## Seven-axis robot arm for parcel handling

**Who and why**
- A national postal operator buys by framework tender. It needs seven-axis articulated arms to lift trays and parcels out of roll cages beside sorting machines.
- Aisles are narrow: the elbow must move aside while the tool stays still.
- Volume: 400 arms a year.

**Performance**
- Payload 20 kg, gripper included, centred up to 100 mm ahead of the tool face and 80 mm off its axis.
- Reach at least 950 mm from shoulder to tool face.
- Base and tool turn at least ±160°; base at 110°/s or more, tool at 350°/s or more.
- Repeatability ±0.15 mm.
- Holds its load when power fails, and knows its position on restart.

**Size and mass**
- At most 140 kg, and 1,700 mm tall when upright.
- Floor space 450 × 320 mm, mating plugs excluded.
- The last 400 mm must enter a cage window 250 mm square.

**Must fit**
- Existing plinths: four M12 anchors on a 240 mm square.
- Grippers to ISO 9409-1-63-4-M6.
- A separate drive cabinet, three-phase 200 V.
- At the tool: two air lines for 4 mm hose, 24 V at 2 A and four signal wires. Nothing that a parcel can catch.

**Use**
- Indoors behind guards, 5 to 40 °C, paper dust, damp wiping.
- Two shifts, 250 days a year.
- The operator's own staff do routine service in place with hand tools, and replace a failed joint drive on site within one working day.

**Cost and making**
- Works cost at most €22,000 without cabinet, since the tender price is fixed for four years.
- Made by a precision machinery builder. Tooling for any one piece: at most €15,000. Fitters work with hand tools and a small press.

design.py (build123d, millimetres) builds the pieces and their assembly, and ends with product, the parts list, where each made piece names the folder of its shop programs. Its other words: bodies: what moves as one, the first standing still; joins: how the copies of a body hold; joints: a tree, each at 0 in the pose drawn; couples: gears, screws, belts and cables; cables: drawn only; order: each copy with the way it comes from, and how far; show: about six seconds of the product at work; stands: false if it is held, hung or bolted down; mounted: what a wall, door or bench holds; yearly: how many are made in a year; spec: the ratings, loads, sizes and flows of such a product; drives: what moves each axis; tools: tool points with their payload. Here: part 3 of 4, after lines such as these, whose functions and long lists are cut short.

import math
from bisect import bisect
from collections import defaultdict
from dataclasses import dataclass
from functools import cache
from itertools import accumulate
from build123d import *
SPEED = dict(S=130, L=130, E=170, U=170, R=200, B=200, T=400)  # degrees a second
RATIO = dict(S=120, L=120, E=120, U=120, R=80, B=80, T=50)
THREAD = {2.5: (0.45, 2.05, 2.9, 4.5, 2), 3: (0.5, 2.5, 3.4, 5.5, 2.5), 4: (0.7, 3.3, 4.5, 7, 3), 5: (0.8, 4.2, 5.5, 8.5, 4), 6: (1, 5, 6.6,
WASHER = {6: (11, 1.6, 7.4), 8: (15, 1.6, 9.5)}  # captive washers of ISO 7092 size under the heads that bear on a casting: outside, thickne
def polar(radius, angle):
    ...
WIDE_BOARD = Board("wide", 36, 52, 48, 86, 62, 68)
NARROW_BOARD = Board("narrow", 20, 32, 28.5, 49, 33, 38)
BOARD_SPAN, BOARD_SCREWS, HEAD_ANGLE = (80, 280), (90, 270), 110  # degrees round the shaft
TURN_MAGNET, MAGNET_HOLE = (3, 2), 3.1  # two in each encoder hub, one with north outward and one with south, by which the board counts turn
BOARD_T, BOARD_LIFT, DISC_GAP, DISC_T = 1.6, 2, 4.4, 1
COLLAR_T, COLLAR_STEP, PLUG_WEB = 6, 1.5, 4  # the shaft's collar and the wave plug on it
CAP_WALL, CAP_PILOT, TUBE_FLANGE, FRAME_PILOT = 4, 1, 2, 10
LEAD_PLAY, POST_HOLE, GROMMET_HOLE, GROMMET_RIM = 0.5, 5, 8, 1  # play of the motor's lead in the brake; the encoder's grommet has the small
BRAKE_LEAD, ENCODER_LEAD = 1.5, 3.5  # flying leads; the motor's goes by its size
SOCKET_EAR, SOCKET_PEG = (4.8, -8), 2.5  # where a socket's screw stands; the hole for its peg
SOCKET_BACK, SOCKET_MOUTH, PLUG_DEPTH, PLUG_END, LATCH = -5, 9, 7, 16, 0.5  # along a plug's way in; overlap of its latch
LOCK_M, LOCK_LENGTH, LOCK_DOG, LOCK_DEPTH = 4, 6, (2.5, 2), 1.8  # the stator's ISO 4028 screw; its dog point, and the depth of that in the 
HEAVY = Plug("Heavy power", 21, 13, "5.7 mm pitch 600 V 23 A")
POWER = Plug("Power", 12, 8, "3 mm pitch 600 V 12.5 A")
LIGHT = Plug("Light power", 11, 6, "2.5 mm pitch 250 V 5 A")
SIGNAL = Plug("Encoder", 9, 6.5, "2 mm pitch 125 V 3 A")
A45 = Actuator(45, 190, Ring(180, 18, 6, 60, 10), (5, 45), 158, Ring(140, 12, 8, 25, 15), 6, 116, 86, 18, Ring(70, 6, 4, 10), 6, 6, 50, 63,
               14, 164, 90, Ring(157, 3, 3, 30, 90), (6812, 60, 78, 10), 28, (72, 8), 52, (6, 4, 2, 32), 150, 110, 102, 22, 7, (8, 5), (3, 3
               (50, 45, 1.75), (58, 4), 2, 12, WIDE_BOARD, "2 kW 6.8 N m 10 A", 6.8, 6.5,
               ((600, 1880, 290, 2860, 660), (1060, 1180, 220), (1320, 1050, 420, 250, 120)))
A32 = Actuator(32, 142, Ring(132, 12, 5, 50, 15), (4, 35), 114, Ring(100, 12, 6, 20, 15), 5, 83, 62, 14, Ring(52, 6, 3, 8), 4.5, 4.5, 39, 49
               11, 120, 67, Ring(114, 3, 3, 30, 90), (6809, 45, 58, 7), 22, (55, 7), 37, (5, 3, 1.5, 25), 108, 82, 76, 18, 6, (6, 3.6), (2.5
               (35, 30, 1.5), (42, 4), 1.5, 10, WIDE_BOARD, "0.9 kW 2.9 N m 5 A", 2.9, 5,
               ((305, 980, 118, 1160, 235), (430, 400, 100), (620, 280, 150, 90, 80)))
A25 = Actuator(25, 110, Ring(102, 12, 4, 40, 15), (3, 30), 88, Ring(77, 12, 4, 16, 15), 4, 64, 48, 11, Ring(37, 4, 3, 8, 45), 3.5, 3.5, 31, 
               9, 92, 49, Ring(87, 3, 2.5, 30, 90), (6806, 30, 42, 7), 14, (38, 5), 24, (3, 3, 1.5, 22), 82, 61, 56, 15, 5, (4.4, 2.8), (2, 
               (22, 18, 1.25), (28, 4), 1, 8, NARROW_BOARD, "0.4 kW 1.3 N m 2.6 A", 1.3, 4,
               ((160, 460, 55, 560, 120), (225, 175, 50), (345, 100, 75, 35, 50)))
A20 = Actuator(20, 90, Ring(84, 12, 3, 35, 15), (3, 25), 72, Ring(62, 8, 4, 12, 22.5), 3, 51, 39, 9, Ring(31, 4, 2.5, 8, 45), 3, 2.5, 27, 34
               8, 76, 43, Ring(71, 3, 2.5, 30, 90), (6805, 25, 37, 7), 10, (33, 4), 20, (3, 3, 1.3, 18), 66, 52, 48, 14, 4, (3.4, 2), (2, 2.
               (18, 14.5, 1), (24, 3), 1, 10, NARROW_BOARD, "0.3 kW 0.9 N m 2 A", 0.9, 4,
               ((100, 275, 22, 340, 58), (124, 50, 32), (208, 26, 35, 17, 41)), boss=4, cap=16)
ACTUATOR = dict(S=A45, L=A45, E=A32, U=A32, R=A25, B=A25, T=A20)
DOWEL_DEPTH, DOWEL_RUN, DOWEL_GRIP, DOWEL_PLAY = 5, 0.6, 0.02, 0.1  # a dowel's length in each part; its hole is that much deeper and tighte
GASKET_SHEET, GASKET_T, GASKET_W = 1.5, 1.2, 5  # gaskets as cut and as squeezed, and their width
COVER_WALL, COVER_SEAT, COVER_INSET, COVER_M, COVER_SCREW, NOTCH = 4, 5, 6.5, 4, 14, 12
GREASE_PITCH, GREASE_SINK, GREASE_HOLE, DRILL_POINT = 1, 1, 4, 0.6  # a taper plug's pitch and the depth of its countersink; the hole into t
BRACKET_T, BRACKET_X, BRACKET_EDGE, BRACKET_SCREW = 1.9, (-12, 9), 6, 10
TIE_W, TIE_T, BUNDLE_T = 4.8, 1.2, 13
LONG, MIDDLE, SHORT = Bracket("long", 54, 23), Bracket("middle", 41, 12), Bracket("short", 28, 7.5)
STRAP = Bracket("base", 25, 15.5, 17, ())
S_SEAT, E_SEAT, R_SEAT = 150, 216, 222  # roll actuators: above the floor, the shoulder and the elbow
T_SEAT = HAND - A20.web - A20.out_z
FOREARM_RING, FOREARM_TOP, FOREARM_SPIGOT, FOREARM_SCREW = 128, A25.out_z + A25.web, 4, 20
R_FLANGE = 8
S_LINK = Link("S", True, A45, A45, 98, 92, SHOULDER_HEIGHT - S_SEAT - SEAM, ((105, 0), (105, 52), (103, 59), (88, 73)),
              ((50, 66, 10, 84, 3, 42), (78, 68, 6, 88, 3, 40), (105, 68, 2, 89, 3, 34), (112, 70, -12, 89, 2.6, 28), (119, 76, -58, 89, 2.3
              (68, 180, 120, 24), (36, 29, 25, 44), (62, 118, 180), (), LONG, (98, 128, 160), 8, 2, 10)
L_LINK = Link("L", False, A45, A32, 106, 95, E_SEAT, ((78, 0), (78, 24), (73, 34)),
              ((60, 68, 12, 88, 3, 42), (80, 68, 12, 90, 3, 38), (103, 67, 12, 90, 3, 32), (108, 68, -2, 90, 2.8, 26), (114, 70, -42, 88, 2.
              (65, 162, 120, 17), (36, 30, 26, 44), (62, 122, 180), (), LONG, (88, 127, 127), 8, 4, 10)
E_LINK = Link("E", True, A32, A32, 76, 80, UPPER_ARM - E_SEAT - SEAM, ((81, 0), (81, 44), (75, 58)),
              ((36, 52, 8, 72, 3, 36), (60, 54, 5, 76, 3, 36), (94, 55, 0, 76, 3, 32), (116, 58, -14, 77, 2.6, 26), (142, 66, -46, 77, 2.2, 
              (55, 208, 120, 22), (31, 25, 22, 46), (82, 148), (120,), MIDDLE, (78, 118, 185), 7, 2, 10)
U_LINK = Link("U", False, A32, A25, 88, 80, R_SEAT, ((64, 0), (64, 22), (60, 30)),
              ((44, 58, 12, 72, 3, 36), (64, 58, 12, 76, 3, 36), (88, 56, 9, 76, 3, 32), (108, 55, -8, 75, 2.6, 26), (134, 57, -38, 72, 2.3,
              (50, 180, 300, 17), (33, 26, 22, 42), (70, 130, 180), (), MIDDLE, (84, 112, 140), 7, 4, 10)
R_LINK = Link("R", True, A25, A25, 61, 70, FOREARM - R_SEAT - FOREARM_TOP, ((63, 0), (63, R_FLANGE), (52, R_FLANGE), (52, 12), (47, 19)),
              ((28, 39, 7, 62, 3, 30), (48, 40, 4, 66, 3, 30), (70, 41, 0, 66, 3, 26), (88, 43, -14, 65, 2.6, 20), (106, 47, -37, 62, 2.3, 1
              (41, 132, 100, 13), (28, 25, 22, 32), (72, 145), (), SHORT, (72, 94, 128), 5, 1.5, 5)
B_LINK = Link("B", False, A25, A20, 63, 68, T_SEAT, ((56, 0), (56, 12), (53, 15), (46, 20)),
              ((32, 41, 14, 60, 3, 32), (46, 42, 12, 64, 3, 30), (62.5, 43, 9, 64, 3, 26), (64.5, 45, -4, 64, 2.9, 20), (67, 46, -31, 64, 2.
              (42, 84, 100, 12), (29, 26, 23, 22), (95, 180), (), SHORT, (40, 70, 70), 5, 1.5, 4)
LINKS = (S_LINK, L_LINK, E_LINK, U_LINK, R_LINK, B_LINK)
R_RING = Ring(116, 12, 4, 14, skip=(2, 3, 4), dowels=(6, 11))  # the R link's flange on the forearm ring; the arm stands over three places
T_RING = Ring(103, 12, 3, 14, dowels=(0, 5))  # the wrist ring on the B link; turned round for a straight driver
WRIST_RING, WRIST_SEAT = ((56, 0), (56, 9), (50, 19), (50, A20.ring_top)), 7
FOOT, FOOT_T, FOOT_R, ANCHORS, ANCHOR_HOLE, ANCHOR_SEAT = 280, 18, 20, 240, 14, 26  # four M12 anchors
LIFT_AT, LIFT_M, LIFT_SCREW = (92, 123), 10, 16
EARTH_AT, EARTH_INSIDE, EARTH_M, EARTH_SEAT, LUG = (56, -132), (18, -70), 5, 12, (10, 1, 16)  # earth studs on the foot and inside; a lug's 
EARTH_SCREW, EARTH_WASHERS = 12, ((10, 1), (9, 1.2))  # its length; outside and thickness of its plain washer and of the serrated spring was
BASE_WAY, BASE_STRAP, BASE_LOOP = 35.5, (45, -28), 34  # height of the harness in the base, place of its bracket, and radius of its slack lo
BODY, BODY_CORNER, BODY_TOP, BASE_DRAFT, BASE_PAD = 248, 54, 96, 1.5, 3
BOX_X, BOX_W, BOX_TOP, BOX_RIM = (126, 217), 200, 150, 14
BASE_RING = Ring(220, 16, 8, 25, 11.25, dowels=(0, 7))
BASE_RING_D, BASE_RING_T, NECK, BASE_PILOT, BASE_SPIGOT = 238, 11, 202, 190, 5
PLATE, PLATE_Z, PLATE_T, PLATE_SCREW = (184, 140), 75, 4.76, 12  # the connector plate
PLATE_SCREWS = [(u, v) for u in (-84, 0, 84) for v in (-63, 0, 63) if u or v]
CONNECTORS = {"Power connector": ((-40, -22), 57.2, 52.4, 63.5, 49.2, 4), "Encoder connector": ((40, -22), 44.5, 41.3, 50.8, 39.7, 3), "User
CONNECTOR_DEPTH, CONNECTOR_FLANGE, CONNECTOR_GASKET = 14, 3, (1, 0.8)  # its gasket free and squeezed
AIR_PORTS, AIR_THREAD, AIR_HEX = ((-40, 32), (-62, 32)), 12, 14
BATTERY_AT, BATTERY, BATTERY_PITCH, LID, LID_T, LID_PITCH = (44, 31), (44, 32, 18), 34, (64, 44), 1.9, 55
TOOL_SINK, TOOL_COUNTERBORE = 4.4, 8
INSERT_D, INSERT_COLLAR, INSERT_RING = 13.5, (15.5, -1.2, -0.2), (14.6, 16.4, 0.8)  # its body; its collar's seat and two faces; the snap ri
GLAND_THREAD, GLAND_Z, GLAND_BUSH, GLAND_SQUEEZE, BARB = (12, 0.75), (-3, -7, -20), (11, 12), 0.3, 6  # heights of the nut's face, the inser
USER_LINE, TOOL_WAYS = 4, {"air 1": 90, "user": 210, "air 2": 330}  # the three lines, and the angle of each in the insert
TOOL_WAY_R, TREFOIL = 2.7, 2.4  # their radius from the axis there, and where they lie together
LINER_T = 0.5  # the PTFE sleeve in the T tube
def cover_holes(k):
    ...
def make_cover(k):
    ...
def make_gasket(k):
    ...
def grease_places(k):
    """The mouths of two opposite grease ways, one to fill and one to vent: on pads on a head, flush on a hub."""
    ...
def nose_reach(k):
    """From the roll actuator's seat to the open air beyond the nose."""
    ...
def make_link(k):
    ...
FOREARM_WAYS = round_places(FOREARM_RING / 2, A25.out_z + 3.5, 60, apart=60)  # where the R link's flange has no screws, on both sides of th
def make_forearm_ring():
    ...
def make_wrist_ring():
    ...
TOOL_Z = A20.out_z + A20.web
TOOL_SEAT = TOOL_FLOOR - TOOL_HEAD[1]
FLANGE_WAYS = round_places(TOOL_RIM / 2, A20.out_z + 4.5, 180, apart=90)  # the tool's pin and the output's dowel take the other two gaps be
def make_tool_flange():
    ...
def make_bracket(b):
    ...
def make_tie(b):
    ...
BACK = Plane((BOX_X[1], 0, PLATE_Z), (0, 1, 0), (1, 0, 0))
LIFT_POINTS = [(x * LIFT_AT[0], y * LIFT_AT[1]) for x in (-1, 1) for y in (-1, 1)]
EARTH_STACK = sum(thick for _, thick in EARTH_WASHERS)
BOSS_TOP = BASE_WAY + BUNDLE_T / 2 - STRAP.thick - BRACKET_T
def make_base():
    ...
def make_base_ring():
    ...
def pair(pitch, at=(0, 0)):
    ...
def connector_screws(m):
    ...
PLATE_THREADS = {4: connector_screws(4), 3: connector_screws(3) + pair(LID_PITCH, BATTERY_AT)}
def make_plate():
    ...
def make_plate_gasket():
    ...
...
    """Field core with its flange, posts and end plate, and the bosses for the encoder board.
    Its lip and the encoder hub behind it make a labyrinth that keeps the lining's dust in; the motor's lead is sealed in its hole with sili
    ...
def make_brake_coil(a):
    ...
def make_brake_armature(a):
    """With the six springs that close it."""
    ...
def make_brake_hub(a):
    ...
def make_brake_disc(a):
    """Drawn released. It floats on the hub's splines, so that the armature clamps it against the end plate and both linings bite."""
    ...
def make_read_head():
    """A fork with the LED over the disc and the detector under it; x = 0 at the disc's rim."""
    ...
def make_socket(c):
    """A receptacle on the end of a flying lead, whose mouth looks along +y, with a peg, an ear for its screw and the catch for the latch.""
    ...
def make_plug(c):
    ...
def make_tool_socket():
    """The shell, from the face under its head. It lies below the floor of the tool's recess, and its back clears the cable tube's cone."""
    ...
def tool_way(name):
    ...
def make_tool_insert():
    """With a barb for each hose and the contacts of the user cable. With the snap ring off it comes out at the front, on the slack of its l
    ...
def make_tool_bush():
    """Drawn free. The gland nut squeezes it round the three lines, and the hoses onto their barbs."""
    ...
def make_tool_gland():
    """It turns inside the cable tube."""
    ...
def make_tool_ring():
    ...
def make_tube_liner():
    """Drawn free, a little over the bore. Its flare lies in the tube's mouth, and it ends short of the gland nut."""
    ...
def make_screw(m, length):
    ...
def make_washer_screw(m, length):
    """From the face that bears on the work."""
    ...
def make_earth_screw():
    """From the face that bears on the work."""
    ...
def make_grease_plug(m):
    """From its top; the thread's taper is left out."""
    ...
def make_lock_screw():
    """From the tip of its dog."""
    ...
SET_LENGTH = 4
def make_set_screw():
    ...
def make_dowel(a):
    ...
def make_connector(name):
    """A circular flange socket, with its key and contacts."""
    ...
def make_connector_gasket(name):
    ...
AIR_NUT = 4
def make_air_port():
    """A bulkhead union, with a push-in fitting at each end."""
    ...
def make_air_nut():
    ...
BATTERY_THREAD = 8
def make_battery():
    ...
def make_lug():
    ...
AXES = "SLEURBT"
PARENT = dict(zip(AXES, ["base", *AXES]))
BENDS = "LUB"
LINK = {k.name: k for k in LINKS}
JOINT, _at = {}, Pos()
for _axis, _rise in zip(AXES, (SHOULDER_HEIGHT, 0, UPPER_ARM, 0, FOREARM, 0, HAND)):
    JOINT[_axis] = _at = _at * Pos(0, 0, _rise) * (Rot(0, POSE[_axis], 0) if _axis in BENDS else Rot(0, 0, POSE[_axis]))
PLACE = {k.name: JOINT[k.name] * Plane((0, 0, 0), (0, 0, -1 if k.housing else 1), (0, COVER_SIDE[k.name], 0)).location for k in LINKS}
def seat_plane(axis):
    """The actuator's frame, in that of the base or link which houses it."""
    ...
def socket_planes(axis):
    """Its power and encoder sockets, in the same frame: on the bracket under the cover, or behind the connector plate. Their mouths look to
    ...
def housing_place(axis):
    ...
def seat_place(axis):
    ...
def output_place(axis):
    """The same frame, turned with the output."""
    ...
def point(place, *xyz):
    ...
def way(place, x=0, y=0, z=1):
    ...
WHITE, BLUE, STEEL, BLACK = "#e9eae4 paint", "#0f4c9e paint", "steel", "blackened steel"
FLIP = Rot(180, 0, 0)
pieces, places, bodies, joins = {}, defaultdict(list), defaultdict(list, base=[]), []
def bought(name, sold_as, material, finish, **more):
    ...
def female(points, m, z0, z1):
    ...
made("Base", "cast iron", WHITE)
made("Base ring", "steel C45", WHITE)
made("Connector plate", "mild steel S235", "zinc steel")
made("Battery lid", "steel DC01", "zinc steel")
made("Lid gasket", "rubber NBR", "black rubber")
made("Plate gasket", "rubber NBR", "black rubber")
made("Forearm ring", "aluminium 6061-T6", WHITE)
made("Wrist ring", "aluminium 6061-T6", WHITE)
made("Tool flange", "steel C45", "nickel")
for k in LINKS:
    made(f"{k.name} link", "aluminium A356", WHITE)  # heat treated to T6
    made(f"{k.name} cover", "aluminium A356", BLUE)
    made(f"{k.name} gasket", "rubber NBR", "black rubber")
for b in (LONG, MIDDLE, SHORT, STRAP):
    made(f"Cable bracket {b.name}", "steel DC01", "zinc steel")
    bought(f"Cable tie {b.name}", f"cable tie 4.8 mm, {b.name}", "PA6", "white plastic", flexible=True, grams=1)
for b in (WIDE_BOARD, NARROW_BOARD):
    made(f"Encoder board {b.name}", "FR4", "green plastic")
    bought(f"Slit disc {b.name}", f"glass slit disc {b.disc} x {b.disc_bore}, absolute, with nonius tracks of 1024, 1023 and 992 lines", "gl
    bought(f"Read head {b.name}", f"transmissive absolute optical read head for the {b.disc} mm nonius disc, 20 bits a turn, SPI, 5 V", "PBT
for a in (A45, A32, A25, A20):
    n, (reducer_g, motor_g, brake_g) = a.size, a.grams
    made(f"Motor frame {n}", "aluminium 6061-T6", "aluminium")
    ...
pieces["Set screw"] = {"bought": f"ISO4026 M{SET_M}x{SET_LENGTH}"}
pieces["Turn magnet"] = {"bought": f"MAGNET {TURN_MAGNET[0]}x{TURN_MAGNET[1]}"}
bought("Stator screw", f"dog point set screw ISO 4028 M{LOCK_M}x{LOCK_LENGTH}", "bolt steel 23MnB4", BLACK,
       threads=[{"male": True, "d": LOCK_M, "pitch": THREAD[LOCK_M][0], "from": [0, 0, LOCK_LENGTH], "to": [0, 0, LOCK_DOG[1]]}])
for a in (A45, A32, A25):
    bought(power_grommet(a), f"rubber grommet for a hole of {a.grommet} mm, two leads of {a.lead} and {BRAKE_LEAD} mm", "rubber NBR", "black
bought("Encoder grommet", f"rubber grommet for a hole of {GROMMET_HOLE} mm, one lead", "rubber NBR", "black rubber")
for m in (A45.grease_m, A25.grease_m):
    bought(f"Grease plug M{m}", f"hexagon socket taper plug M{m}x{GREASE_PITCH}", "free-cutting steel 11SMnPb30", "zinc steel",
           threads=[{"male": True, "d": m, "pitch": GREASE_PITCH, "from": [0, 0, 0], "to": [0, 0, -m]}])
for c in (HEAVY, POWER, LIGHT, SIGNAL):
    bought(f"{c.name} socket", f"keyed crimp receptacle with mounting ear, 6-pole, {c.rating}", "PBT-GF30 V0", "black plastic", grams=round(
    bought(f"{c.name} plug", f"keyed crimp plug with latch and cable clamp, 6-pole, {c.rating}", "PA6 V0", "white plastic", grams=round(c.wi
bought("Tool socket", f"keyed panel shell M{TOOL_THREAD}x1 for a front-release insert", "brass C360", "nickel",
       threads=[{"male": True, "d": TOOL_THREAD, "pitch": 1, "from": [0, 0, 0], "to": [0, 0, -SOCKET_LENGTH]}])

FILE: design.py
gland_thread = {"d": GLAND_THREAD[0], "pitch": GLAND_THREAD[1], "from": [0, 0, GLAND_Z[0]], "to": [0, 0, GLAND_Z[1]]}
bought("Tool insert", "latching connector insert with 6 contacts 24 V 3 A and 2 air ways with barbs for 4 x 2.5 hose", "brass C360", "nickel", threads=[{"male": True, **gland_thread}])
bought("Tool gland nut", f"gland nut M{GLAND_THREAD[0]}x{GLAND_THREAD[1]}", "brass C360", "nickel", threads=[{"male": False, **gland_thread}])
bought("Tool gland bush", f"gland bush with three holes of {USER_LINE} mm", "rubber NBR", "black rubber")
bought("Tool snap ring", f"internal snap ring for a bore of {INSERT_COLLAR[0]} mm", "spring steel", BLACK, flexible=True)
bought("Tube liner", f"flared PTFE sleeve {A20.tube[1]} x {LINER_T}", "PTFE", "white plastic")
bought("Power connector", "circular flange connector MS3102 36-7, 500 V, 7 poles of 23 A and 40 of 13 A", "aluminium A380", "nickel", grams=190)
bought("Encoder connector", "circular flange connector MS3102 28-21, 37 poles of 13 A", "aluminium A380", "nickel", grams=110)
bought("User connector", "circular flange connector MS3102 14S-6, 6 poles of 13 A", "aluminium A380", "nickel", grams=25)
for name, (_, _, _, flange, _, _) in CONNECTORS.items():
    bought(name.replace("connector", "flange gasket"), f"flat flange gasket {flange} square x {CONNECTOR_GASKET[0]}", "rubber CR", "black rubber")
bought("Air port", "bulkhead push-in union M12x1 for 4 mm hose", "brass C360", "nickel", threads=[{"male": True, "d": AIR_THREAD, "pitch": 1, "from": [0, 0, 0], "to": [0, 0, -CONNECTOR_DEPTH]}])
bought("Air port nut", "bulkhead nut M12x1", "brass C360", "nickel", threads=[{"male": False, "d": AIR_THREAD, "pitch": 1, "from": [0, 0, 0], "to": [0, 0, -AIR_NUT]}])
bought("Earth screw", f"socket cap screw M{EARTH_M}x{EARTH_SCREW} with captive plain washer and serrated spring washer", "bolt steel 23MnB4", "zinc steel",
       threads=[{"male": True, "d": EARTH_M, "pitch": THREAD[EARTH_M][0], "from": [0, 0, 0], "to": [0, 0, EARTH_STACK - EARTH_SCREW]}])
bought("Earth lug", "ring terminal M5 for 2.5 mm2", "copper", "nickel")
bought("Battery pack", "encoder backup battery pack 3.6 V, primary cells with fuse, protection diode and plug", "ABS", "black plastic", grams=50, threads=female(pair(BATTERY_PITCH), 3, 0, -BATTERY_THREAD))


# ---------------------------------------------------------------- copies, joins and the order of assembly
def put(piece, on, place):
    """Adds a copy to a body, and gives its name."""
    places[piece].append(place)
    bodies[on].append(name := f"{piece}-{len(places[piece])}")
    return name


def step(copies, direction, travel, **more):
    return {"put": [copies] if isinstance(copies, str) else copies, "from": direction, "travel": travel, **more}


def group(name, *steps):
    first, *rest = steps
    return {"group": name, "steps": [{"put": [first] if isinstance(first, str) else first}, *rest]}


def screws(points, m, length, on, place, washers=False):
    """Puts cap screws on the face z = 0 of place, and gives their step."""
    # All but the battery lid's and those in the lifting threads are set in thread-locker, which the joins leave out
    piece = f"{'Washer screw' if washers else 'Screw'} M{m}x{length}"
    if washers:
        bought(piece, f"socket cap screw M{m}x{length} class 10.9 with captive hardened washer", "bolt steel 23MnB4", "zinc steel",
               threads=[{"male": True, "d": m, "pitch": THREAD[m][0], "from": [0, 0, 0], "to": [0, 0, WASHER[m][1] - length]}])
    else:
        pieces[piece] = {"bought": f"ISO4762 M{m}x{length}", "finish": "zinc steel"}
    return step([put(piece, on, place * Pos(x, y)) for x, y in points], way(place), length + 1)


def earth_screw(x, y, z):
    return step(put("Earth screw", "base", Pos(x, y, z)), [0, 0, 1], EARTH_SCREW)


def zero_dowels(ring, a, holder, on, face):
    """Presses a ring's two dowels into the holder's face z = 0, and gives their step."""
    dowels = [put(f"Dowel {a.size}", on, face * Pos(x, y, -DOWEL_DEPTH)) for x, y in ring.dowel_points]
    joins.extend([dowel, holder, "press"] for dowel in dowels)
    return step(dowels, way(face), 10)


def from_behind(points):
    """Points as they lie on a face that is turned over."""
    return [(x, -y) for x, y in points]


def build_actuator(axis):
    """Places one actuator, and gives the steps that build it on the bench and bolt it in."""
    a, on, rotor, at = ACTUATOR[axis], PARENT[axis], f"{axis} rotor", seat_place(axis)
    n, (number, _, _, width), front, back, side = a.size, a.bearing, way(at), way(at, z=-1), way(at, 1, 0, 0)
    fixed = lambda piece, z=0: put(f"{piece} {n}", on, at * Pos(0, 0, z))
    turning = lambda piece, z=0: put(f"{piece} {n}", rotor, at * Pos(0, 0, z))
    rear = lambda z: at * Pos(0, 0, z) * FLIP

    frame, seal, shaft = fixed("Motor frame"), fixed("Oil seal", a.seal_z), turning("Hollow shaft")
    bearings = [[put(f"Bearing {number} outer ring", on, at * Pos(0, 0, z)), put(f"Bearing {number} inner ring", rotor, at * Pos(0, 0, z))] for z in (a.front_z - width, a.back_z)]
    stator, yoke, magnets = [fixed("Stator"), fixed("Stator winding")], turning("Rotor yoke"), turning("Rotor magnets")
    lock = put("Stator screw", on, at * radial(a.lock_z).offset(a.stator / 2 - LOCK_DEPTH).location)
    brake, brake_hub = [fixed("Brake core"), fixed("Brake coil"), fixed("Brake armature"), turning("Brake disc")], turning("Brake hub")
    hub, disc = turning("Disc hub"), put(f"Slit disc {a.board.name}", rotor, at * Pos(0, 0, a.tail_z))
    hub_screw = put("Set screw", rotor, at * radial(hub_screw_z(a)).offset(a.tail / 2 - 0.01 + SET_LENGTH).location)
    turn_magnets = {put("Turn magnet", rotor, at * place.offset(-TURN_MAGNET[1]).location): way(at, *place.z_dir) for place in magnet_places(a)}
    board = put(f"Encoder board {a.board.name}", on, rear(a.board_z))
    head = put(f"Read head {a.board.name}", on, rear(a.board_z) * Rot(0, 0, HEAD_ANGLE) * Pos(a.board.disc / 2, 0, BOARD_T))
    cap, turned = fixed("Rear cap"), Rot(0, 0, seat_plane(axis).x_dir.get_angle(socket_planes(axis)[0].x_dir))
    grommets = [put(name, on, at * Pos(x, y, a.rear_z) * turned) for name, (x, y) in zip((power_grommet(a), "Encoder grommet"), a.lead_points)]
    nose_seal, dowel = turning("Tube seal", a.nose_z - a.tube_seal[1]), put(f"Dowel {n}", on, at * Pos(*a.clock_at, -DOWEL_DEPTH))
    reducer = [fixed("Flexspline"), fixed("Cross-roller race"), fixed("Cross rollers"), put(f"Circular spline {n}", axis, output_place(axis)), turning("Wave generator"),
               put(f"Output seal {n}", on, rear(a.ring_top))]

    # The reducer is packed with grease, which is not drawn
    joins.extend([[stator[0], frame, "glue"], [seal, frame, "press"], [nose_seal, shaft, "press"], [yoke, shaft, "press"], [magnets, yoke, "glue"], [brake_hub, shaft, "glue"]])
    # The outer rings are shrunk in with retaining compound, which keeps them fast in the warm frame and which the joins leave out
    joins.extend([ring, seat, "press"] for rings in bearings for ring, seat in zip(rings, (frame, shaft)))
    joins.extend([[disc, hub, "glue"], *([magnet, hub, "glue"] for magnet in turn_magnets), [head, board, "solder"], *([grommet, cap, "press"] for grommet in grommets)])
    joins.append([dowel, "Base ring-1" if axis == "S" else f"{on} link-1", "press"])
    rated = min(RATED_BY_REDUCER[axis], round(a.torque * RATIO[axis] * EFFICIENCY))
    drives.append({"joint": axis, "by": [stator[0], magnets], "rated": rated, "peak": PEAK[axis], "speed": SPEED[axis], "brake": True})
    couples.append({"follows": rotor, "drive": axis, "ratio": RATIO[axis] + 1, "between": [reducer[4], reducer[3]], "unit": True})

    tube, liner = fixed("Cable tube"), []
    if axis == "T":
        liner = [step(sleeve := put("Tube liner", on, at), back, a.tube_z - a.rear_z)]
        joins.append([sleeve, tube, "press"])

    depth, length = a.back_z - a.frame_z + 10, a.front_z - a.tail_z + 5
    return [
        group(f"{axis} shaft", shaft, step(bearings[0], back, length), step(nose_seal, front, 10)),  # the front bearing goes on at 90 C
        group(f"{axis} rotor", yoke, step(magnets, front, a.stack + 5)),
        group(f"{axis} disc", hub, *(step(magnet, out, 5) for magnet, out in turn_magnets.items()), step(disc, back, 5)),
        group(f"{axis} board", board, step(head, back, 5)),
        group(f"{axis} cap", cap, step(grommets, back, 10)),
        group(f"{axis} actuator", frame,
              step(stator, back, depth + 15), step(lock, side, 10),  # the stator is centred on a mandrel while its epoxy sets
              step(seal, front, 30), step(f"@{axis} shaft", front, length),  # into the frame at 80 C, so that no ring is pushed through its balls; a fitting sleeve covers the keyway
              step(bearings[1], back, depth + width), step(turning("Bearing spacer"), back, a.back_z - a.tail_z + 5),
              {"put": [turning("Key")], "path": [[4 * v for v in side], [depth * v for v in back]]},
              step(f"@{axis} rotor", back, -a.tail_z), step(brake_hub, back, 50), step(brake, back, 50),  # the rotor goes on at 80 C
              step(f"@{axis} disc", back, 15), step(hub_screw, side, 15),
              step(f"@{axis} board", way(at, -1, 0, 0), a.board.outer + 20), screws(a.board.screws, 2.5, 6, on, rear(a.board_z - BOARD_T)),
              step(f"@{axis} cap", back, 25), screws(from_behind(a.rear.points), a.rear.m, a.rear.length, on, rear(a.rear_z)),  # it slides on along the leads, which then get their sockets
              step(fixed("Flange O-ring", a.flange_t + 0.4 * a.cord), front, 50), step(reducer, front, 50),
              screws(a.hold_ring.points, *a.hold, on, at * Pos(0, 0, a.ring_top)),  # tightened when a dial gauge on the shaft shows the gear within 0.02 of its axis
              screws(a.wave.points, a.wave.m, a.wave.length, rotor, at * Pos(0, 0, a.wave_z + PLUG_WEB)),
              step(tube, back, a.tip_z - a.rear_z + 5), screws(from_behind(a.tube_ring.points), 2.5, 6, on, rear(a.rear_z - TUBE_FLANGE)), *liner,
              step(fixed("Pilot O-ring", sum(a.pilot_groove[1:]) / 2), back, 15 - a.rear_z)),
        step(dowel, front, 10), step(f"@{axis} actuator", front, 20 - a.rear_z),
        screws(a.mount.points, a.mount.m, a.mount.length, on, at * Pos(0, 0, a.ring_top))]

def build_plugs(axis):
    """Screws down an actuator's two sockets, and plugs the harness in."""
    on, steps = PARENT[axis], []
    for c, plane in zip(socket_sizes(ACTUATOR[axis]), socket_planes(axis)):
        at, out = housing_place(axis) * plane.location, 100 if axis == "S" else 20
        socket, plug = (put(f"{c.name} {half}", on, at) for half in ("socket", "plug"))
        joins.append([plug, socket, "snap"])
        steps += [step(socket, way(at, z=-1), out), screws(from_behind([SOCKET_EAR]), 2.5, 6, on, at * Pos(0, 0, -2) * FLIP), {"put": [plug], "path": [way(at, 0, 13, 0), way(at, z=-out)]}]
    return steps


def build_output(axis):
    """Places what an actuator carries, and gives the steps that bolt it on."""
    a, at = ACTUATOR[axis], output_place(axis)
    piece, seat, length = {"R": ("Forearm ring", FOREARM_TOP + FOREARM_SPIGOT, FOREARM_SCREW), "T": ("Tool flange", TOOL_Z - TOOL_SINK, a.output.length)}.get(axis, (f"{axis} link", a.out_z + a.web, a.output.length))
    carried = put(piece, axis, at if axis in "RT" else PLACE[axis])
    seal = put(f"Tube seal {a.size}", axis, at * Pos(0, 0, a.tube_z - 1) * FLIP)
    dowel = put(f"Dowel {a.size}", axis, at * Pos(*a.dowel_at, a.out_z - DOWEL_DEPTH))
    joins.extend([[seal, carried, "press"], [dowel, carried, "press"]])
    extras = [step(put("Tool socket", axis, at * Pos(0, 0, TOOL_SEAT)), way(at), 30)] if axis == "T" else []
    for place in {"R": FOREARM_WAYS, "T": FLANGE_WAYS}.get(axis) or grease_places(LINK[axis]):
        mouth = (at if axis in "RT" else PLACE[axis]) * place.location
        extras.append(step(put(f"Grease plug M{a.grease_m}", axis, mouth * Pos(0, 0, -GREASE_SINK)), way(mouth), 15))
    steps = [group(f"{axis} output", carried, step([seal, dowel], way(at, z=-1), a.out_z + 10), *extras),
             step(put(f"Output O-ring {a.size}", axis, at * Pos(0, 0, a.out_z - 0.4 * a.cord)), way(at), 15),
             step(f"@{axis} output", way(at), a.tube_z + 5)]
    bolts = lambda points: screws(points, a.output.m, length, axis, at * Pos(0, 0, seat), a.output.m in WASHER)
    if axis in "SE":  # a straight driver goes down each hole in the nose, and lies along the open arm while the head is still empty
        k = LINK[axis]
        in_arm = bolts([p for p in k.hub_screws if p not in k.nose_screws])["put"]
        return steps + [{**bolts(k.nose_screws), "travel": nose_reach(k)}, {"put": in_arm, "path": [way(at, z=length + 22), way(at, 0, k.face, 0)]}]
    steps.append(bolts(a.output.points))
    if axis == "R":
        steps += [zero_dowels(R_RING, a, carried, "R", at * Pos(0, 0, FOREARM_TOP)), step(put("R link", "R", PLACE["R"]), way(at), 20)]
        flange = screws(R_RING.points, R_RING.m, R_RING.length, "R", at * Pos(0, 0, FOREARM_TOP + R_FLANGE))
        steps += [{"put": [name], "path": [way(at, z=R_RING.length + 1), way(at, x, y, 0)]} for name, (x, y) in zip(flange["put"], R_RING.points)]
    return steps


def build_wrist():
    at = seat_place("T")
    return [zero_dowels(T_RING, A20, "B link-1", "B", at), step(put("Wrist ring", "B", at), way(at), 45), screws(T_RING.points, T_RING.m, T_RING.length, "B", at * Pos(0, 0, WRIST_SEAT))]


def build_insert():
    """The three lines are drawn out through the socket on their slack, get their insert and gland, and go back with it."""
    at = output_place("T") * Pos(0, 0, TOOL_SEAT)
    insert, bush, nut, ring = (put(f"Tool {piece}", "T", at) for piece in ("insert", "gland bush", "gland nut", "snap ring"))
    joins.append([ring, "Tool socket-1", "snap"])
    return [group("tool insert", insert, step(bush, way(at, z=-1), 10), step(nut, way(at, z=-1), 20)), step("@tool insert", way(at), 30), step(ring, way(at), 10)]


def squeezed(face, free=GASKET_SHEET, fitted=GASKET_T):
    """The place of a gasket that is drawn free, half its squeeze into each side."""
    return face * Pos(0, 0, (fitted - free) / 2)


def build_clamp(b, on, at):
    """The bracket and the tie that hold the harness between two joints."""
    bracket, tie = (put(f"Cable {piece} {b.name}", on, at) for piece in ("bracket", "tie"))
    joins.append([tie, bracket, "tie"])
    return [step(bracket, way(at), 80 if on == "base" else 10), screws(b.holes, COVER_M, BRACKET_SCREW, on, at * Pos(0, 0, BRACKET_T)), {"put": [tie], "in_place": "tied"}]


def build_cover(k):
    face, on = PLACE[k.name] * Pos(0, 0, k.face), k.name
    return [*build_clamp(k.bracket, on, face * Pos(k.way[0], 0) * Rot(0, 0, 0 if k.housing else 180)), *build_plugs(AXES[AXES.index(on) + 1]),
            step(put(f"{on} gasket", on, squeezed(face)), way(face), 20), step(put(f"{on} cover", on, face * Pos(0, 0, GASKET_T)), way(face), 30),
            screws(cover_holes(k), COVER_M, COVER_SCREW, on, face * Pos(0, 0, GASKET_T + COVER_SEAT))]


PLATE_FACE = BACK.offset(GASKET_T + PLATE_T).location
PLATE_SLACK = 90  # the harness's loops let the plate come this far out, to be wired


def build_plate():
    gasket, plate = put("Plate gasket", "base", squeezed(BACK.location)), put("Connector plate", "base", BACK.offset(GASKET_T).location)
    out, inward, seat, lid = way(PLATE_FACE), way(PLATE_FACE, z=-1), PLATE_FACE * Pos(0, 0, CONNECTOR_GASKET[1]), PLATE_FACE * Pos(*BATTERY_AT, GASKET_T)
    return [group("connector plate", plate,
                  step([put(name.replace("connector", "flange gasket"), "base", squeezed(PLATE_FACE * Pos(*sizes[0]), *CONNECTOR_GASKET)) for name, sizes in CONNECTORS.items()], out, 10),
                  step([put(name, "base", seat * Pos(*sizes[0])) for name, sizes in CONNECTORS.items()], out, 20),
                  *(screws(connector_screws(m), m, 8, "base", seat * Pos(0, 0, CONNECTOR_FLANGE)) for m in PLATE_THREADS),
                  step([put("Air port", "base", PLATE_FACE * Pos(*at)) for at in AIR_PORTS], out, 20),
                  step([put("Air port nut", "base", PLATE_FACE * Pos(*at, -PLATE_T)) for at in AIR_PORTS], inward, 15)),
            *build_plugs("S"), step(gasket, out, 10), step("@connector plate", out, PLATE_SLACK), screws(PLATE_SCREWS, COVER_M, PLATE_SCREW, "base", PLATE_FACE),
            group("battery", put("Battery lid", "base", lid), step(put("Battery pack", "base", lid), inward, 10), screws(pair(BATTERY_PITCH), 3, 8, "base", lid * Pos(0, 0, LID_T))),
            step(put("Lid gasket", "base", squeezed(PLATE_FACE * Pos(*BATTERY_AT))), out, 10), step("@battery", out, 30), screws(pair(LID_PITCH), 3, 8, "base", lid * Pos(0, 0, LID_T)),
            earth_screw(*EARTH_AT, FOOT_T)]


EFFICIENCY = 0.8
RATED_BY_REDUCER = dict(S=523, L=523, E=281, U=281, R=113, B=113, T=44)  # lasting torque of each reducer, N m
PEAK = dict(S=1070, L=1070, E=459, U=459, R=178, B=178, T=73)
drives, couples = [], []
order = [{"put": [put("Base", "base", Pos())]}, screws(LIFT_POINTS, LIFT_M, LIFT_SCREW, "base", Pos(0, 0, FOOT_T)), *build_clamp(STRAP, "base", Pos(*BASE_STRAP, BOSS_TOP)),
         step(put("Earth lug", "base", Pos(*EARTH_INSIDE, BOSS_TOP)), [0, 0, 1], 80), earth_screw(*EARTH_INSIDE, BOSS_TOP + LUG[1]),
         zero_dowels(BASE_RING, A45, "Base-1", "base", seat_place("S") * Pos(0, 0, BODY_TOP - S_SEAT)), step(put("Base ring", "base", seat_place("S")), [0, 0, 1], 70),
         screws(BASE_RING.points, BASE_RING.m, BASE_RING.length, "base", Pos(0, 0, BODY_TOP + BASE_RING_T))]
for _axis in AXES:
    order += build_actuator(_axis) + (build_wrist() if _axis == "T" else []) + build_output(_axis)
# The harness is threaded through each bore as the arm grows; the order has only its plugs and ties
order += build_insert() + build_plate() + [s for k in LINKS for s in build_cover(k)]

# ---------------------------------------------------------------- harness
# Greased torsion cables and PU hoses, good for 540 degrees a metre: S twists them 330 at most, T 410, and no axis over 500.
# Each cable: diameter, and its place across and above the middle of the bundle
HARNESS = {"user": (USER_LINE, 0, 0), "air 1": (USER_LINE, -4.2, 0), "air 2": (USER_LINE, 4.2, 0),
           "T power": (4.5, 2.3, 4), "T encoder": (3.5, -2.2, 3.7), "B power": (4.5, 2.3, -4), "B encoder": (3.5, -2.2, -3.7),
           "R power": (4.5, -7.6, 2.9), "R encoder": (3.5, 7, 2.7), "U power": (6, -8.2, -3.2), "U encoder": (3.5, 7, -2.7),
           "E power": (6, 11.8, 0), "E encoder": (3.5, -12.4, 0.3), "L power": (7, 11.3, -6.6), "L encoder": (3.5, -13, -4.5),
           "S power": (7, 25.7, 0), "S encoder": (3.5, -20, 0)}
EARTH_LEAD = 3.5
# Behind the two large connectors the cables lie side by side, and rise in a loop: x of its two legs, its height, and the height and width of the wider loop to the S plugs
ROWS = {"Power connector": ["S power", "earth", *(f"{axis} power" for axis in "LETBRU")], "Encoder connector": [f"{axis} encoder" for axis in "URBTELS"]}
LOOP_X, LOOP_TOP, S_LOOP = (187.5, 143), 118, (130, 78)
LAY = dict(S=(1, -1), L=(1, 1), E=(-1, 1), U=(-1, -1), R=(1, -1), B=(1, 1))  # how the bundle lies in each link, so that it runs untwisted with the arm upright
BEND_RADIUS, LEAD_RADIUS = 3.3, 3  # in diameters: the harness, and the flying leads, which lie still
# The slack loop of the user lines under the B cover: x of its two ends, half its width, and its height; the radius of its bends; x where it goes down, and x and z of its corner behind the T bore
WRIST_ENDS, WRIST_LOOP, WRIST_LEVEL, WRIST_BEND, WRIST_DROP = (62, -39), 31, 79.5, 14.5, (69.5, 71.5, -1.5)
WRIST_LAY = 70  # degrees that the loop turns their trefoil, which so reaches the insert untwisted


def rounded_way(corners, radii, on, place):
    """Points and directions along straights joined by arcs."""
    corners = [Vector(*c) for c in corners]
    spots = [(corners[0], (corners[1] - corners[0]).normalized())]
    for before, corner, after, radius in zip(corners, corners[1:], corners[2:], radii):
        u, v = (corner - before).normalized(), (after - corner).normalized()
        half = math.radians(u.get_angle(v)) / 2
        if half > 0.01:
            spots += [(corner - u * radius * math.tan(half), u), (corner + (v - u).normalized() * radius * (1 / math.cos(half) - 1), (u + v).normalized()), (corner + v * radius * math.tan(half), v)]
    spots.append((corners[-1], (corners[-1] - corners[-2]).normalized()))
    return [[on, point(place, *p), way(place, *d)] for p, d in spots]


def bundled_way(corners, radii, offset, on, place):
    """The way of one line in a bundle that follows those corners without twisting; offset: its place in the bundle at the start."""
    corners, offset = [Vector(*c) for c in corners], Vector(*offset)
    own, own_radii = [corners[0] + offset], []
    for before, corner, after, radius in zip(corners, corners[1:], corners[2:], radii):
        u, v = (corner - before).normalized(), (after - corner).normalized()
        share = offset.dot(v) / (1 + u.dot(v))
        own.append(corner + offset - u * share)
        own_radii.append(radius - offset.dot((v - u * u.dot(v)).normalized()))
        offset -= (u + v) * share
    return rounded_way([*own, corners[-1] + offset], own_radii, on, place)


def bend_radius(names):
    return max(BEND_RADIUS * HARNESS[name][0] + abs(HARNESS[name][2]) for name in names)


def beyond(axis):
    """The cables that go through that axis's bore."""
    return [name for name in HARNESS if name.split()[0] not in AXES[:AXES.index(axis) + 1]]


def plug_point(name, back=0):
    """Where a cable enters its plug."""
    axis, kind = name.split()
    c, plane = list(zip(socket_sizes(ACTUATOR[axis]), socket_planes(axis)))[kind == "encoder"]
    return plane.from_local_coords((0, PLUG_END + back, -c.height / 2))


def wrist_loop(name):
    """From the B link's tie once round its head, down behind the T actuator and through its bore, greased and in a trefoil. The twist of T spreads over all of this."""
    (near, far), (drop, heel, sag), y, z, level = WRIST_ENDS, WRIST_DROP, WRIST_LOOP, WRIST_LEVEL, B_LINK.face + BRACKET_T + BUNDLE_T / 2
    back = drop - y / math.tan(math.radians(60))
    corners = [(B_LINK.way[0], 0, level), (near, 0, level), (near, y, z), (far, y, z), (far, -y, z), (back, -y, z), (drop, 0, z), (heel, 0, sag), (T_SEAT + A20.field_z, 0, sag)]
    return bundled_way(corners, [WRIST_BEND] * 2 + [y - 1] * 2 + [WRIST_BEND] * 3, (0, *polar(TREFOIL, TOOL_WAYS[name] + WRIST_LAY)), "B", PLACE["B"])


def way_in_link(k, name):
    """Out of one bore, along the arm under the cover, and into the next bore or to a plug."""
    d, across, above = HARNESS[name]
    y, b, following = across * LAY[k.name][0], above * LAY[k.name][1], AXES[AXES.index(k.name) + 1]
    (_, x2, x3), level, own = k.way, k.face + BRACKET_T + BUNDLE_T / 2, BEND_RADIUS * d
    lean = math.tan(math.atan2(level, x3 - x2) / 2)
    wide, narrow = bend_radius(beyond(k.name)), bend_radius(beyond(following))
    knee, heel, toe = (-b, y, level + b), (x2 + b * lean, y, level + b), (x3 + b * lean, y, b)
    if k.housing:
        start = (max(k.floor_x + 12, x3 + wide + 8) if k is not R_LINK else k.end + 4, y, b)
        if name in beyond(following):
            return rounded_way([start, toe, heel, knee, (-b, y, level - narrow - 8)], [wide - b, wide + b, narrow + b], k.name, PLACE[k.name])
        return rounded_way([start, toe, plug_point(name, 0.9 * own), plug_point(name)], [wide - b, own], k.name, PLACE[k.name])
    start = (-b, y, level - wide - 8)
    if k is B_LINK and name in TOOL_WAYS:
        return rounded_way([start, knee, (wide + 1, y, level)], [wide], k.name, PLACE[k.name]) + wrist_loop(name)
    if name in beyond(following):
        return rounded_way([start, knee, heel, toe, (x3 + narrow + 10, y, b)], [wide + b, narrow + b, narrow - b], k.name, PLACE[k.name])
    return rounded_way([start, (-b, y, plug_point(name).Z), plug_point(name, 0.4 * own), plug_point(name)], [own, own], k.name, PLACE[k.name])


CONNECTOR_BACK = BOX_X[1] + GASKET_T + PLATE_T + CONNECTOR_GASKET[1] - CONNECTOR_DEPTH
LOOP_RADIUS = (LOOP_X[0] - LOOP_X[1]) / 2 - 0.1


def loop(name, level):
    """The corners of a cable's loop, from its connector down to that height."""
    connector, row = next(item for item in ROWS.items() if name in item[1])
    (u, v), widths = CONNECTORS[connector][0], [(EARTH_LEAD if other == "earth" else HARNESS[other][0]) + 0.2 for other in row]
    y, (up, down) = u - sum(widths) / 2 + sum(widths[:row.index(name)]) + widths[row.index(name)] / 2, LOOP_X
    return [(CONNECTOR_BACK, y, PLATE_Z + v), (up, y, PLATE_Z + v), (up, y, LOOP_TOP), (down, y, LOOP_TOP), (down, y, level)]


def way_in_base(name):
    """From a connector's back round a loop, and to one of the S plugs or to the tie.
    From there the bundle curls three quarters round the floor, which is its slack, and rises into the S bore lying as it does in the S link at zero."""
    d, across, above = HARNESS[name]
    own, y, z, wide = min(BEND_RADIUS * d, LOOP_RADIUS), BASE_STRAP[1] - across, BASE_WAY + above, bend_radius(beyond("S"))
    if name not in beyond("S"):
        (start, rise, *_), plug, (top, width) = loop(name, z), plug_point(name), S_LOOP
        return rounded_way([start, rise, (rise[0], math.copysign(width, rise[1]), top), (plug.X, plug.Y, top), plug], [own] * 3, "base", Pos())
    if name in beyond("T"):  # these swing across the box behind the plate
        lane = ["air 2", "air 1", "user"].index(name)
        (u, v), x, side = [*AIR_PORTS[::-1], CONNECTORS["User connector"][0]][lane], CONNECTOR_BACK - own - 1, 68 + 4.5 * lane
        corners = [(CONNECTOR_BACK - CONNECTOR_GASKET[1] * ("air" in name), u, PLATE_Z + v), (x, u, PLATE_Z + v), (x, side, 72 + 6 * lane), (155, side, 58)]
    else:
        corners = loop(name, z)
    (tie, lane), far, side = BASE_STRAP, -2 * BASE_LOOP, BASE_LOOP + wide + 1
    curl = [(tie, lane, BASE_WAY), (far, lane, BASE_WAY), (far, side, BASE_WAY), (0, side, BASE_WAY), (0, 0, BASE_WAY), (0, 0, BASE_WAY + wide + 8)]
    return (rounded_way([*corners, (tie + 18, y, z), (tie + TIE_W, y, z)], [own] * len(corners), "base", Pos())
            + bundled_way(curl, [BASE_LOOP] * 3 + [wide], (0, -across, above), "base", Pos()))


def cable(name):
    through = way_in_base(name) + [spot for k in LINKS if name in beyond(k.name) for spot in way_in_link(k, name)]
    if name in beyond("T"):  # through the gland, which turns with the flange, to the insert
        through += [["T", point(output_place("T"), *tool_way(name), TOOL_SEAT + z), way(output_place("T"))] for z in (GLAND_Z[2], GLAND_Z[1] - BARB)]
    finish = {"power": "black", "encoder": "grey", "user": "yellow"}.get(name.split()[-1], "blue")
    return {"d": HARNESS[name][0], "finish": f"{finish} rubber", "through": through}


def flying_lead(axis, kind, d, colour, z, beside=0):
    """From height z inside an actuator straight out through its grommet, and on to the back of its socket; kind is 0 for power and 1 for the encoder."""
    a, seat, socket = ACTUATOR[axis], seat_plane(axis), socket_planes(axis)[kind]
    radius = LEAD_RADIUS * (a.lead, ENCODER_LEAD)[kind]
    start, out = (seat.from_local_coords((*a.lead_points[kind], height)) for height in (z, a.rear_z - GROMMET_RIM - radius))
    end = socket.from_local_coords((0, SOCKET_BACK, -socket_sizes(a)[kind].height / 2))
    if axis in BENDS:
        corners = [start, Vector(out.X, out.Y, end.Z), end - socket.y_dir * 10, end]
    else:
        corners = [start, out, end + socket.y_dir * socket.y_dir.dot(out - end), end]
    return {"d": d, "finish": f"{colour} rubber", "through": rounded_way([c - socket.x_dir * beside for c in corners], [radius] * 2, PARENT[axis], housing_place(axis))}


def leads(axis):
    """From the winding, the brake's core and the board's connector."""
    a = ACTUATOR[axis]
    return [flying_lead(axis, 0, a.lead, "red", a.motor_z), flying_lead(axis, 0, BRAKE_LEAD, "blue", a.field_z, a.beside), flying_lead(axis, 1, ENCODER_LEAD, "grey", a.board_z - BOARD_T)]


def battery_lead(side, colour):
    """Its bight lets the pack come out on its lid."""
    (u, v), (y, z), depth, layer = BATTERY_AT, CONNECTORS["Encoder connector"][0], BATTERY[2] - GASKET_T, 23
    corners = [(u, v + side, -depth), (u, v + side, -layer), (75 + side, v + side, -layer), (75 + side, z + 14 - side, -layer), (y, z + 14 - side, -layer), (y, z + 14 - side, CONNECTOR_GASKET[1] - CONNECTOR_DEPTH)]
    return {"d": 2, "finish": f"{colour} rubber", "through": rounded_way(corners, [6] * 4, "base", PLATE_FACE)}


def earth_lead():
    (x, y), z = EARTH_INSIDE, BOSS_TOP + 2.4
    return {"d": EARTH_LEAD, "finish": "green rubber", "through": rounded_way([*loop("earth", z), (x + LUG[2] + 25, y, z), (x + LUG[2], y, z)], [12] * 5, "base", Pos())}


def placed(piece, shape):
    return [place * shape for place in places[piece]]


def hinge(name, axis, **more):
    at = seat_place(axis)
    direction = way(JOINT[axis], 0, 1, 0) if axis in BENDS else way(JOINT[axis])
    return {"name": name, "type": "hinge", "on": PARENT[axis], "moves": name, "at": point(at, 0, 0, ACTUATOR[axis].roller_z), "axis": direction, **more}


if __name__ == "__main__":
    assembly = Compound(children=[
        *placed("Base", make_base()),  # Base
        *placed("Base ring", make_base_ring()),  # Base ring
        *placed("Connector plate", make_plate()),  # Connector plate
        *placed("Battery lid", make_lid()),  # Battery lid
        *placed("Lid gasket", make_lid_gasket()),  # Lid gasket
        *placed("Plate gasket", make_plate_gasket()),  # Plate gasket
        *placed("Forearm ring", make_forearm_ring()),  # Forearm ring
        *placed("Wrist ring", make_wrist_ring()),  # Wrist ring
        *placed("Tool flange", make_tool_flange()),  # Tool flange
        *placed("S link", make_link(S_LINK)),  # S link
        *placed("S cover", make_cover(S_LINK)),  # S cover
        *placed("S gasket", make_gasket(S_LINK)),  # S gasket
        *placed("L link", make_link(L_LINK)),  # L link
        *placed("L cover", make_cover(L_LINK)),  # L cover
        *placed("L gasket", make_gasket(L_LINK)),  # L gasket
        *placed("E link", make_link(E_LINK)),  # E link
        *placed("E cover", make_cover(E_LINK)),  # E cover
        *placed("E gasket", make_gasket(E_LINK)),  # E gasket
        *placed("U link", make_link(U_LINK)),  # U link
        *placed("U cover", make_cover(U_LINK)),  # U cover
        *placed("U gasket", make_gasket(U_LINK)),  # U gasket
        *placed("R link", make_link(R_LINK)),  # R link
        *placed("R cover", make_cover(R_LINK)),  # R cover
        *placed("R gasket", make_gasket(R_LINK)),  # R gasket
        *placed("B link", make_link(B_LINK)),  # B link
        *placed("B cover", make_cover(B_LINK)),  # B cover
        *placed("B gasket", make_gasket(B_LINK)),  # B gasket
        *placed("Cable bracket long", make_bracket(LONG)),  # Cable bracket long
        *placed("Cable tie long", make_tie(LONG)),  # Cable tie long
        *placed("Cable bracket middle", make_bracket(MIDDLE)),  # Cable bracket middle
        *placed("Cable tie middle", make_tie(MIDDLE)),  # Cable tie middle
        *placed("Cable bracket short", make_bracket(SHORT)),  # Cable bracket short
        *placed("Cable tie short", make_tie(SHORT)),  # Cable tie short
        *placed("Cable bracket base", make_bracket(STRAP)),  # Cable bracket base
        *placed("Cable tie base", make_tie(STRAP)),  # Cable tie base
        *placed("Encoder board wide", make_board(WIDE_BOARD)),  # Encoder board wide
        *placed("Slit disc wide", make_slit_disc(WIDE_BOARD)),  # Slit disc wide
        *placed("Encoder board narrow", make_board(NARROW_BOARD)),  # Encoder board narrow
        *placed("Slit disc narrow", make_slit_disc(NARROW_BOARD)),  # Slit disc narrow
        *placed("Motor frame 45", make_frame(A45)),  # Motor frame 45
        *placed("Hollow shaft 45", make_shaft(A45)),  # Hollow shaft 45
        *placed("Rotor yoke 45", make_yoke(A45)),  # Rotor yoke 45
        *placed("Disc hub 45", make_disc_hub(A45)),  # Disc hub 45
        *placed("Rear cap 45", make_cap(A45)),  # Rear cap 45
        *placed("Cable tube 45", make_tube(A45)),  # Cable tube 45
        *placed("Bearing spacer 45", make_spacer(A45)),  # Bearing spacer 45
        *placed("Flexspline 45", make_flexspline(A45)),  # Flexspline 45
        *placed("Cross-roller race 45", make_bearing_race(A45)),  # Cross-roller race 45
        *placed("Cross rollers 45", make_rollers(A45)),  # Cross rollers 45
        *placed("Circular spline 45", make_circular_spline(A45)),  # Circular spline 45
        *placed("Output seal 45", make_output_seal(A45)),  # Output seal 45
        *placed("Wave generator 45", make_wave_generator(A45)),  # Wave generator 45
        *placed("Stator 45", make_stator(A45)),  # Stator 45
        *placed("Stator winding 45", make_winding(A45)),  # Stator winding 45
        *placed("Rotor magnets 45", make_magnets(A45)),  # Rotor magnets 45
        *placed("Brake core 45", make_brake_core(A45)),  # Brake core 45
        *placed("Brake coil 45", make_brake_coil(A45)),  # Brake coil 45
        *placed("Brake armature 45", make_brake_armature(A45)),  # Brake armature 45
        *placed("Brake disc 45", make_brake_disc(A45)),  # Brake disc 45
        *placed("Brake hub 45", make_brake_hub(A45)),  # Brake hub 45
        *placed("Bearing 6812 inner ring", make_bearing_inner(A45)),  # Bearing 6812 inner ring
        *placed("Bearing 6812 outer ring", make_bearing_outer(A45)),  # Bearing 6812 outer ring
        *placed("Oil seal 45", make_oil_seal(A45)),  # Oil seal 45
        *placed("Tube seal 45", make_tube_seal(A45)),  # Tube seal 45
        *placed("Key 45", make_key(A45)),  # Key 45
        *placed("Flange O-ring 45", make_flange_o_ring(A45)),  # Flange O-ring 45
        *placed("Output O-ring 45", make_output_o_ring(A45)),  # Output O-ring 45
        *placed("Pilot O-ring 45", make_pilot_o_ring(A45)),  # Pilot O-ring 45
        *placed("Dowel 45", make_dowel(A45)),  # Dowel 45
        *placed("Motor frame 32", make_frame(A32)),  # Motor frame 32
        *placed("Hollow shaft 32", make_shaft(A32)),  # Hollow shaft 32
        *placed("Rotor yoke 32", make_yoke(A32)),  # Rotor yoke 32
        *placed("Disc hub 32", make_disc_hub(A32)),  # Disc hub 32
        *placed("Rear cap 32", make_cap(A32)),  # Rear cap 32
        *placed("Cable tube 32", make_tube(A32)),  # Cable tube 32
        *placed("Bearing spacer 32", make_spacer(A32)),  # Bearing spacer 32
        *placed("Flexspline 32", make_flexspline(A32)),  # Flexspline 32
        *placed("Cross-roller race 32", make_bearing_race(A32)),  # Cross-roller race 32
        *placed("Cross rollers 32", make_rollers(A32)),  # Cross rollers 32
        *placed("Circular spline 32", make_circular_spline(A32)),  # Circular spline 32
        *placed("Output seal 32", make_output_seal(A32)),  # Output seal 32
        *placed("Wave generator 32", make_wave_generator(A32)),  # Wave generator 32
        *placed("Stator 32", make_stator(A32)),  # Stator 32
        *placed("Stator winding 32", make_winding(A32)),  # Stator winding 32
        *placed("Rotor magnets 32", make_magnets(A32)),  # Rotor magnets 32
        *placed("Brake core 32", make_brake_core(A32)),  # Brake core 32
        *placed("Brake coil 32", make_brake_coil(A32)),  # Brake coil 32
        *placed("Brake armature 32", make_brake_armature(A32)),  # Brake armature 32
        *placed("Brake disc 32", make_brake_disc(A32)),  # Brake disc 32
        *placed("Brake hub 32", make_brake_hub(A32)),  # Brake hub 32
        *placed("Bearing 6809 inner ring", make_bearing_inner(A32)),  # Bearing 6809 inner ring
        *placed("Bearing 6809 outer ring", make_bearing_outer(A32)),  # Bearing 6809 outer ring
        *placed("Oil seal 32", make_oil_seal(A32)),  # Oil seal 32
        *placed("Tube seal 32", make_tube_seal(A32)),  # Tube seal 32
        *placed("Key 32", make_key(A32)),  # Key 32
        *placed("Flange O-ring 32", make_flange_o_ring(A32)),  # Flange O-ring 32
        *placed("Output O-ring 32", make_output_o_ring(A32)),  # Output O-ring 32
        *placed("Pilot O-ring 32", make_pilot_o_ring(A32)),  # Pilot O-ring 32
        *placed("Dowel 32", make_dowel(A32)),  # Dowel 32
        *placed("Motor frame 25", make_frame(A25)),  # Motor frame 25
        *placed("Hollow shaft 25", make_shaft(A25)),  # Hollow shaft 25
        *placed("Rotor yoke 25", make_yoke(A25)),  # Rotor yoke 25
        *placed("Disc hub 25", make_disc_hub(A25)),  # Disc hub 25
        *placed("Rear cap 25", make_cap(A25)),  # Rear cap 25
        *placed("Cable tube 25", make_tube(A25)),  # Cable tube 25
        *placed("Bearing spacer 25", make_spacer(A25)),  # Bearing spacer 25
        *placed("Flexspline 25", make_flexspline(A25)),  # Flexspline 25
        *placed("Cross-roller race 25", make_bearing_race(A25)),  # Cross-roller race 25
        *placed("Cross rollers 25", make_rollers(A25)),  # Cross rollers 25
        *placed("Circular spline 25", make_circular_spline(A25)),  # Circular spline 25
        *placed("Output seal 25", make_output_seal(A25)),  # Output seal 25
        *placed("Wave generator 25", make_wave_generator(A25)),  # Wave generator 25
        *placed("Stator 25", make_stator(A25)),  # Stator 25
        *placed("Stator winding 25", make_winding(A25)),  # Stator winding 25
        *placed("Rotor magnets 25", make_magnets(A25)),  # Rotor magnets 25
        *placed("Brake core 25", make_brake_core(A25)),  # Brake core 25
        *placed("Brake coil 25", make_brake_coil(A25)),  # Brake coil 25
        *placed("Brake armature 25", make_brake_armature(A25)),  # Brake armature 25
        *placed("Brake disc 25", make_brake_disc(A25)),  # Brake disc 25
        *placed("Brake hub 25", make_brake_hub(A25)),  # Brake hub 25
        *placed("Bearing 6806 inner ring", make_bearing_inner(A25)),  # Bearing 6806 inner ring
        *placed("Bearing 6806 outer ring", make_bearing_outer(A25)),  # Bearing 6806 outer ring
        *placed("Oil seal 25", make_oil_seal(A25)),  # Oil seal 25
        *placed("Tube seal 25", make_tube_seal(A25)),  # Tube seal 25
        *placed("Key 25", make_key(A25)),  # Key 25
        *placed("Flange O-ring 25", make_flange_o_ring(A25)),  # Flange O-ring 25
        *placed("Output O-ring 25", make_output_o_ring(A25)),  # Output O-ring 25
        *placed("Pilot O-ring 25", make_pilot_o_ring(A25)),  # Pilot O-ring 25
        *placed("Dowel 25", make_dowel(A25)),  # Dowel 25
        *placed("Motor frame 20", make_frame(A20)),  # Motor frame 20
        *placed("Hollow shaft 20", make_shaft(A20)),  # Hollow shaft 20
        *placed("Rotor yoke 20", make_yoke(A20)),  # Rotor yoke 20
        *placed("Disc hub 20", make_disc_hub(A20)),  # Disc hub 20
        *placed("Rear cap 20", make_cap(A20)),  # Rear cap 20
        *placed("Cable tube 20", make_tube(A20)),  # Cable tube 20
        *placed("Bearing spacer 20", make_spacer(A20)),  # Bearing spacer 20
        *placed("Flexspline 20", make_flexspline(A20)),  # Flexspline 20
        *placed("Cross-roller race 20", make_bearing_race(A20)),  # Cross-roller race 20
        *placed("Cross rollers 20", make_rollers(A20)),  # Cross rollers 20
        *placed("Circular spline 20", make_circular_spline(A20)),  # Circular spline 20
        *placed("Output seal 20", make_output_seal(A20)),  # Output seal 20
        *placed("Wave generator 20", make_wave_generator(A20)),  # Wave generator 20
        *placed("Stator 20", make_stator(A20)),  # Stator 20
        *placed("Stator winding 20", make_winding(A20)),  # Stator winding 20
        *placed("Rotor magnets 20", make_magnets(A20)),  # Rotor magnets 20
        *placed("Brake core 20", make_brake_core(A20)),  # Brake core 20
        *placed("Brake coil 20", make_brake_coil(A20)),  # Brake coil 20
        *placed("Brake armature 20", make_brake_armature(A20)),  # Brake armature 20
        *placed("Brake disc 20", make_brake_disc(A20)),  # Brake disc 20
        *placed("Brake hub 20", make_brake_hub(A20)),  # Brake hub 20
        *placed("Bearing 6805 inner ring", make_bearing_inner(A20)),  # Bearing 6805 inner ring
        *placed("Bearing 6805 outer ring", make_bearing_outer(A20)),  # Bearing 6805 outer ring
        *placed("Oil seal 20", make_oil_seal(A20)),  # Oil seal 20
        *placed("Tube seal 20", make_tube_seal(A20)),  # Tube seal 20
        *placed("Key 20", make_key(A20)),  # Key 20
        *placed("Flange O-ring 20", make_flange_o_ring(A20)),  # Flange O-ring 20
        *placed("Output O-ring 20", make_output_o_ring(A20)),  # Output O-ring 20
        *placed("Pilot O-ring 20", make_pilot_o_ring(A20)),  # Pilot O-ring 20
        *placed("Dowel 20", make_dowel(A20)),  # Dowel 20
        *placed("Set screw", make_set_screw()),  # Set screw
        *placed("Stator screw", make_lock_screw()),  # Stator screw
        *placed("Turn magnet", make_turn_magnet()),  # Turn magnet

        *placed("Read head wide", make_read_head()),  # Read head wide
        *placed("Read head narrow", make_read_head()),  # Read head narrow
        *placed("Grease plug M8", make_grease_plug(8)),  # Grease plug M8
        *placed("Grease plug M6", make_grease_plug(6)),  # Grease plug M6
        *placed("Heavy power grommet", make_power_grommet(A45)),  # Heavy power grommet
        *placed("Medium power grommet", make_power_grommet(A32)),  # Medium power grommet
        *placed("Power grommet", make_power_grommet(A25)),  # Power grommet
        *placed("Encoder grommet", make_grommet(GROMMET_HOLE, [(ENCODER_LEAD, 0)])),  # Encoder grommet
        *placed("Heavy power socket", make_socket(HEAVY)),  # Heavy power socket
        *placed("Heavy power plug", make_plug(HEAVY)),  # Heavy power plug
        *placed("Power socket", make_socket(POWER)),  # Power socket
        *placed("Power plug", make_plug(POWER)),  # Power plug
        *placed("Light power socket", make_socket(LIGHT)),  # Light power socket
        *placed("Light power plug", make_plug(LIGHT)),  # Light power plug
        *placed("Encoder socket", make_socket(SIGNAL)),  # Encoder socket
        *placed("Encoder plug", make_plug(SIGNAL)),  # Encoder plug
        *placed("Tool socket", make_tool_socket()),  # Tool socket
        *placed("Tool insert", make_tool_insert()),  # Tool insert
        *placed("Tool gland bush", make_tool_bush()),  # Tool gland bush
        *placed("Tool gland nut", make_tool_gland()),  # Tool gland nut
        *placed("Tool snap ring", make_tool_ring()),  # Tool snap ring
        *placed("Tube liner", make_tube_liner()),  # Tube liner
        *placed("Power connector", make_connector("Power connector")),  # Power connector
        *placed("Encoder connector", make_connector("Encoder connector")),  # Encoder connector
        *placed("User connector", make_connector("User connector")),  # User connector
        *placed("Power flange gasket", make_connector_gasket("Power connector")),  # Power flange gasket
        *placed("Encoder flange gasket", make_connector_gasket("Encoder connector")),  # Encoder flange gasket
        *placed("User flange gasket", make_connector_gasket("User connector")),  # User flange gasket
        *placed("Air port", make_air_port()),  # Air port
        *placed("Air port nut", make_air_nut()),  # Air port nut
        *placed("Earth lug", make_lug()),  # Earth lug
        *placed("Battery pack", make_battery()),  # Battery pack
        *placed("Screw M4x10", make_screw(4, 10)),  # Screw M4x10
        *placed("Earth screw", make_earth_screw()),  # Earth screw
        *placed("Screw M10x16", make_screw(10, 16)),  # Screw M10x16
        *placed("Screw M8x25", make_screw(8, 25)),  # Screw M8x25
        *placed("Screw M2.5x6", make_screw(2.5, 6)),  # Screw M2.5x6
        *placed("Screw M3x30", make_screw(3, 30)),  # Screw M3x30
        *placed("Screw M6x60", make_screw(6, 60)),  # Screw M6x60
        *placed("Screw M3x8", make_screw(3, 8)),  # Screw M3x8
        *placed("Screw M5x50", make_screw(5, 50)),  # Screw M5x50
        *placed("Screw M5x45", make_screw(5, 45)),  # Screw M5x45
        *placed("Screw M4x35", make_screw(4, 35)),  # Screw M4x35
        *placed("Screw M3x25", make_screw(3, 25)),  # Screw M3x25
        *placed("Washer screw M8x25", make_washer_screw(8, 25)),  # Washer screw M8x25
        *placed("Washer screw M6x20", make_washer_screw(6, 20)),  # Washer screw M6x20
        *placed("Screw M2.5x30", make_screw(2.5, 30)),  # Screw M2.5x30
        *placed("Screw M4x40", make_screw(4, 40)),  # Screw M4x40
        *placed("Screw M4x20", make_screw(4, 20)),  # Screw M4x20
        *placed("Screw M4x14", make_screw(4, 14)),  # Screw M4x14
        *placed("Screw M4x16", make_screw(4, 16)),  # Screw M4x16
        *placed("Screw M2.5x8", make_screw(2.5, 8)),  # Screw M2.5x8
        *placed("Screw M3x35", make_screw(3, 35)),  # Screw M3x35
        *placed("Screw M3x14", make_screw(3, 14)),  # Screw M3x14
        *placed("Screw M4x12", make_screw(4, 12)),  # Screw M4x12
        *placed("Screw M4x8", make_screw(4, 8)),  # Screw M4x8
    ])
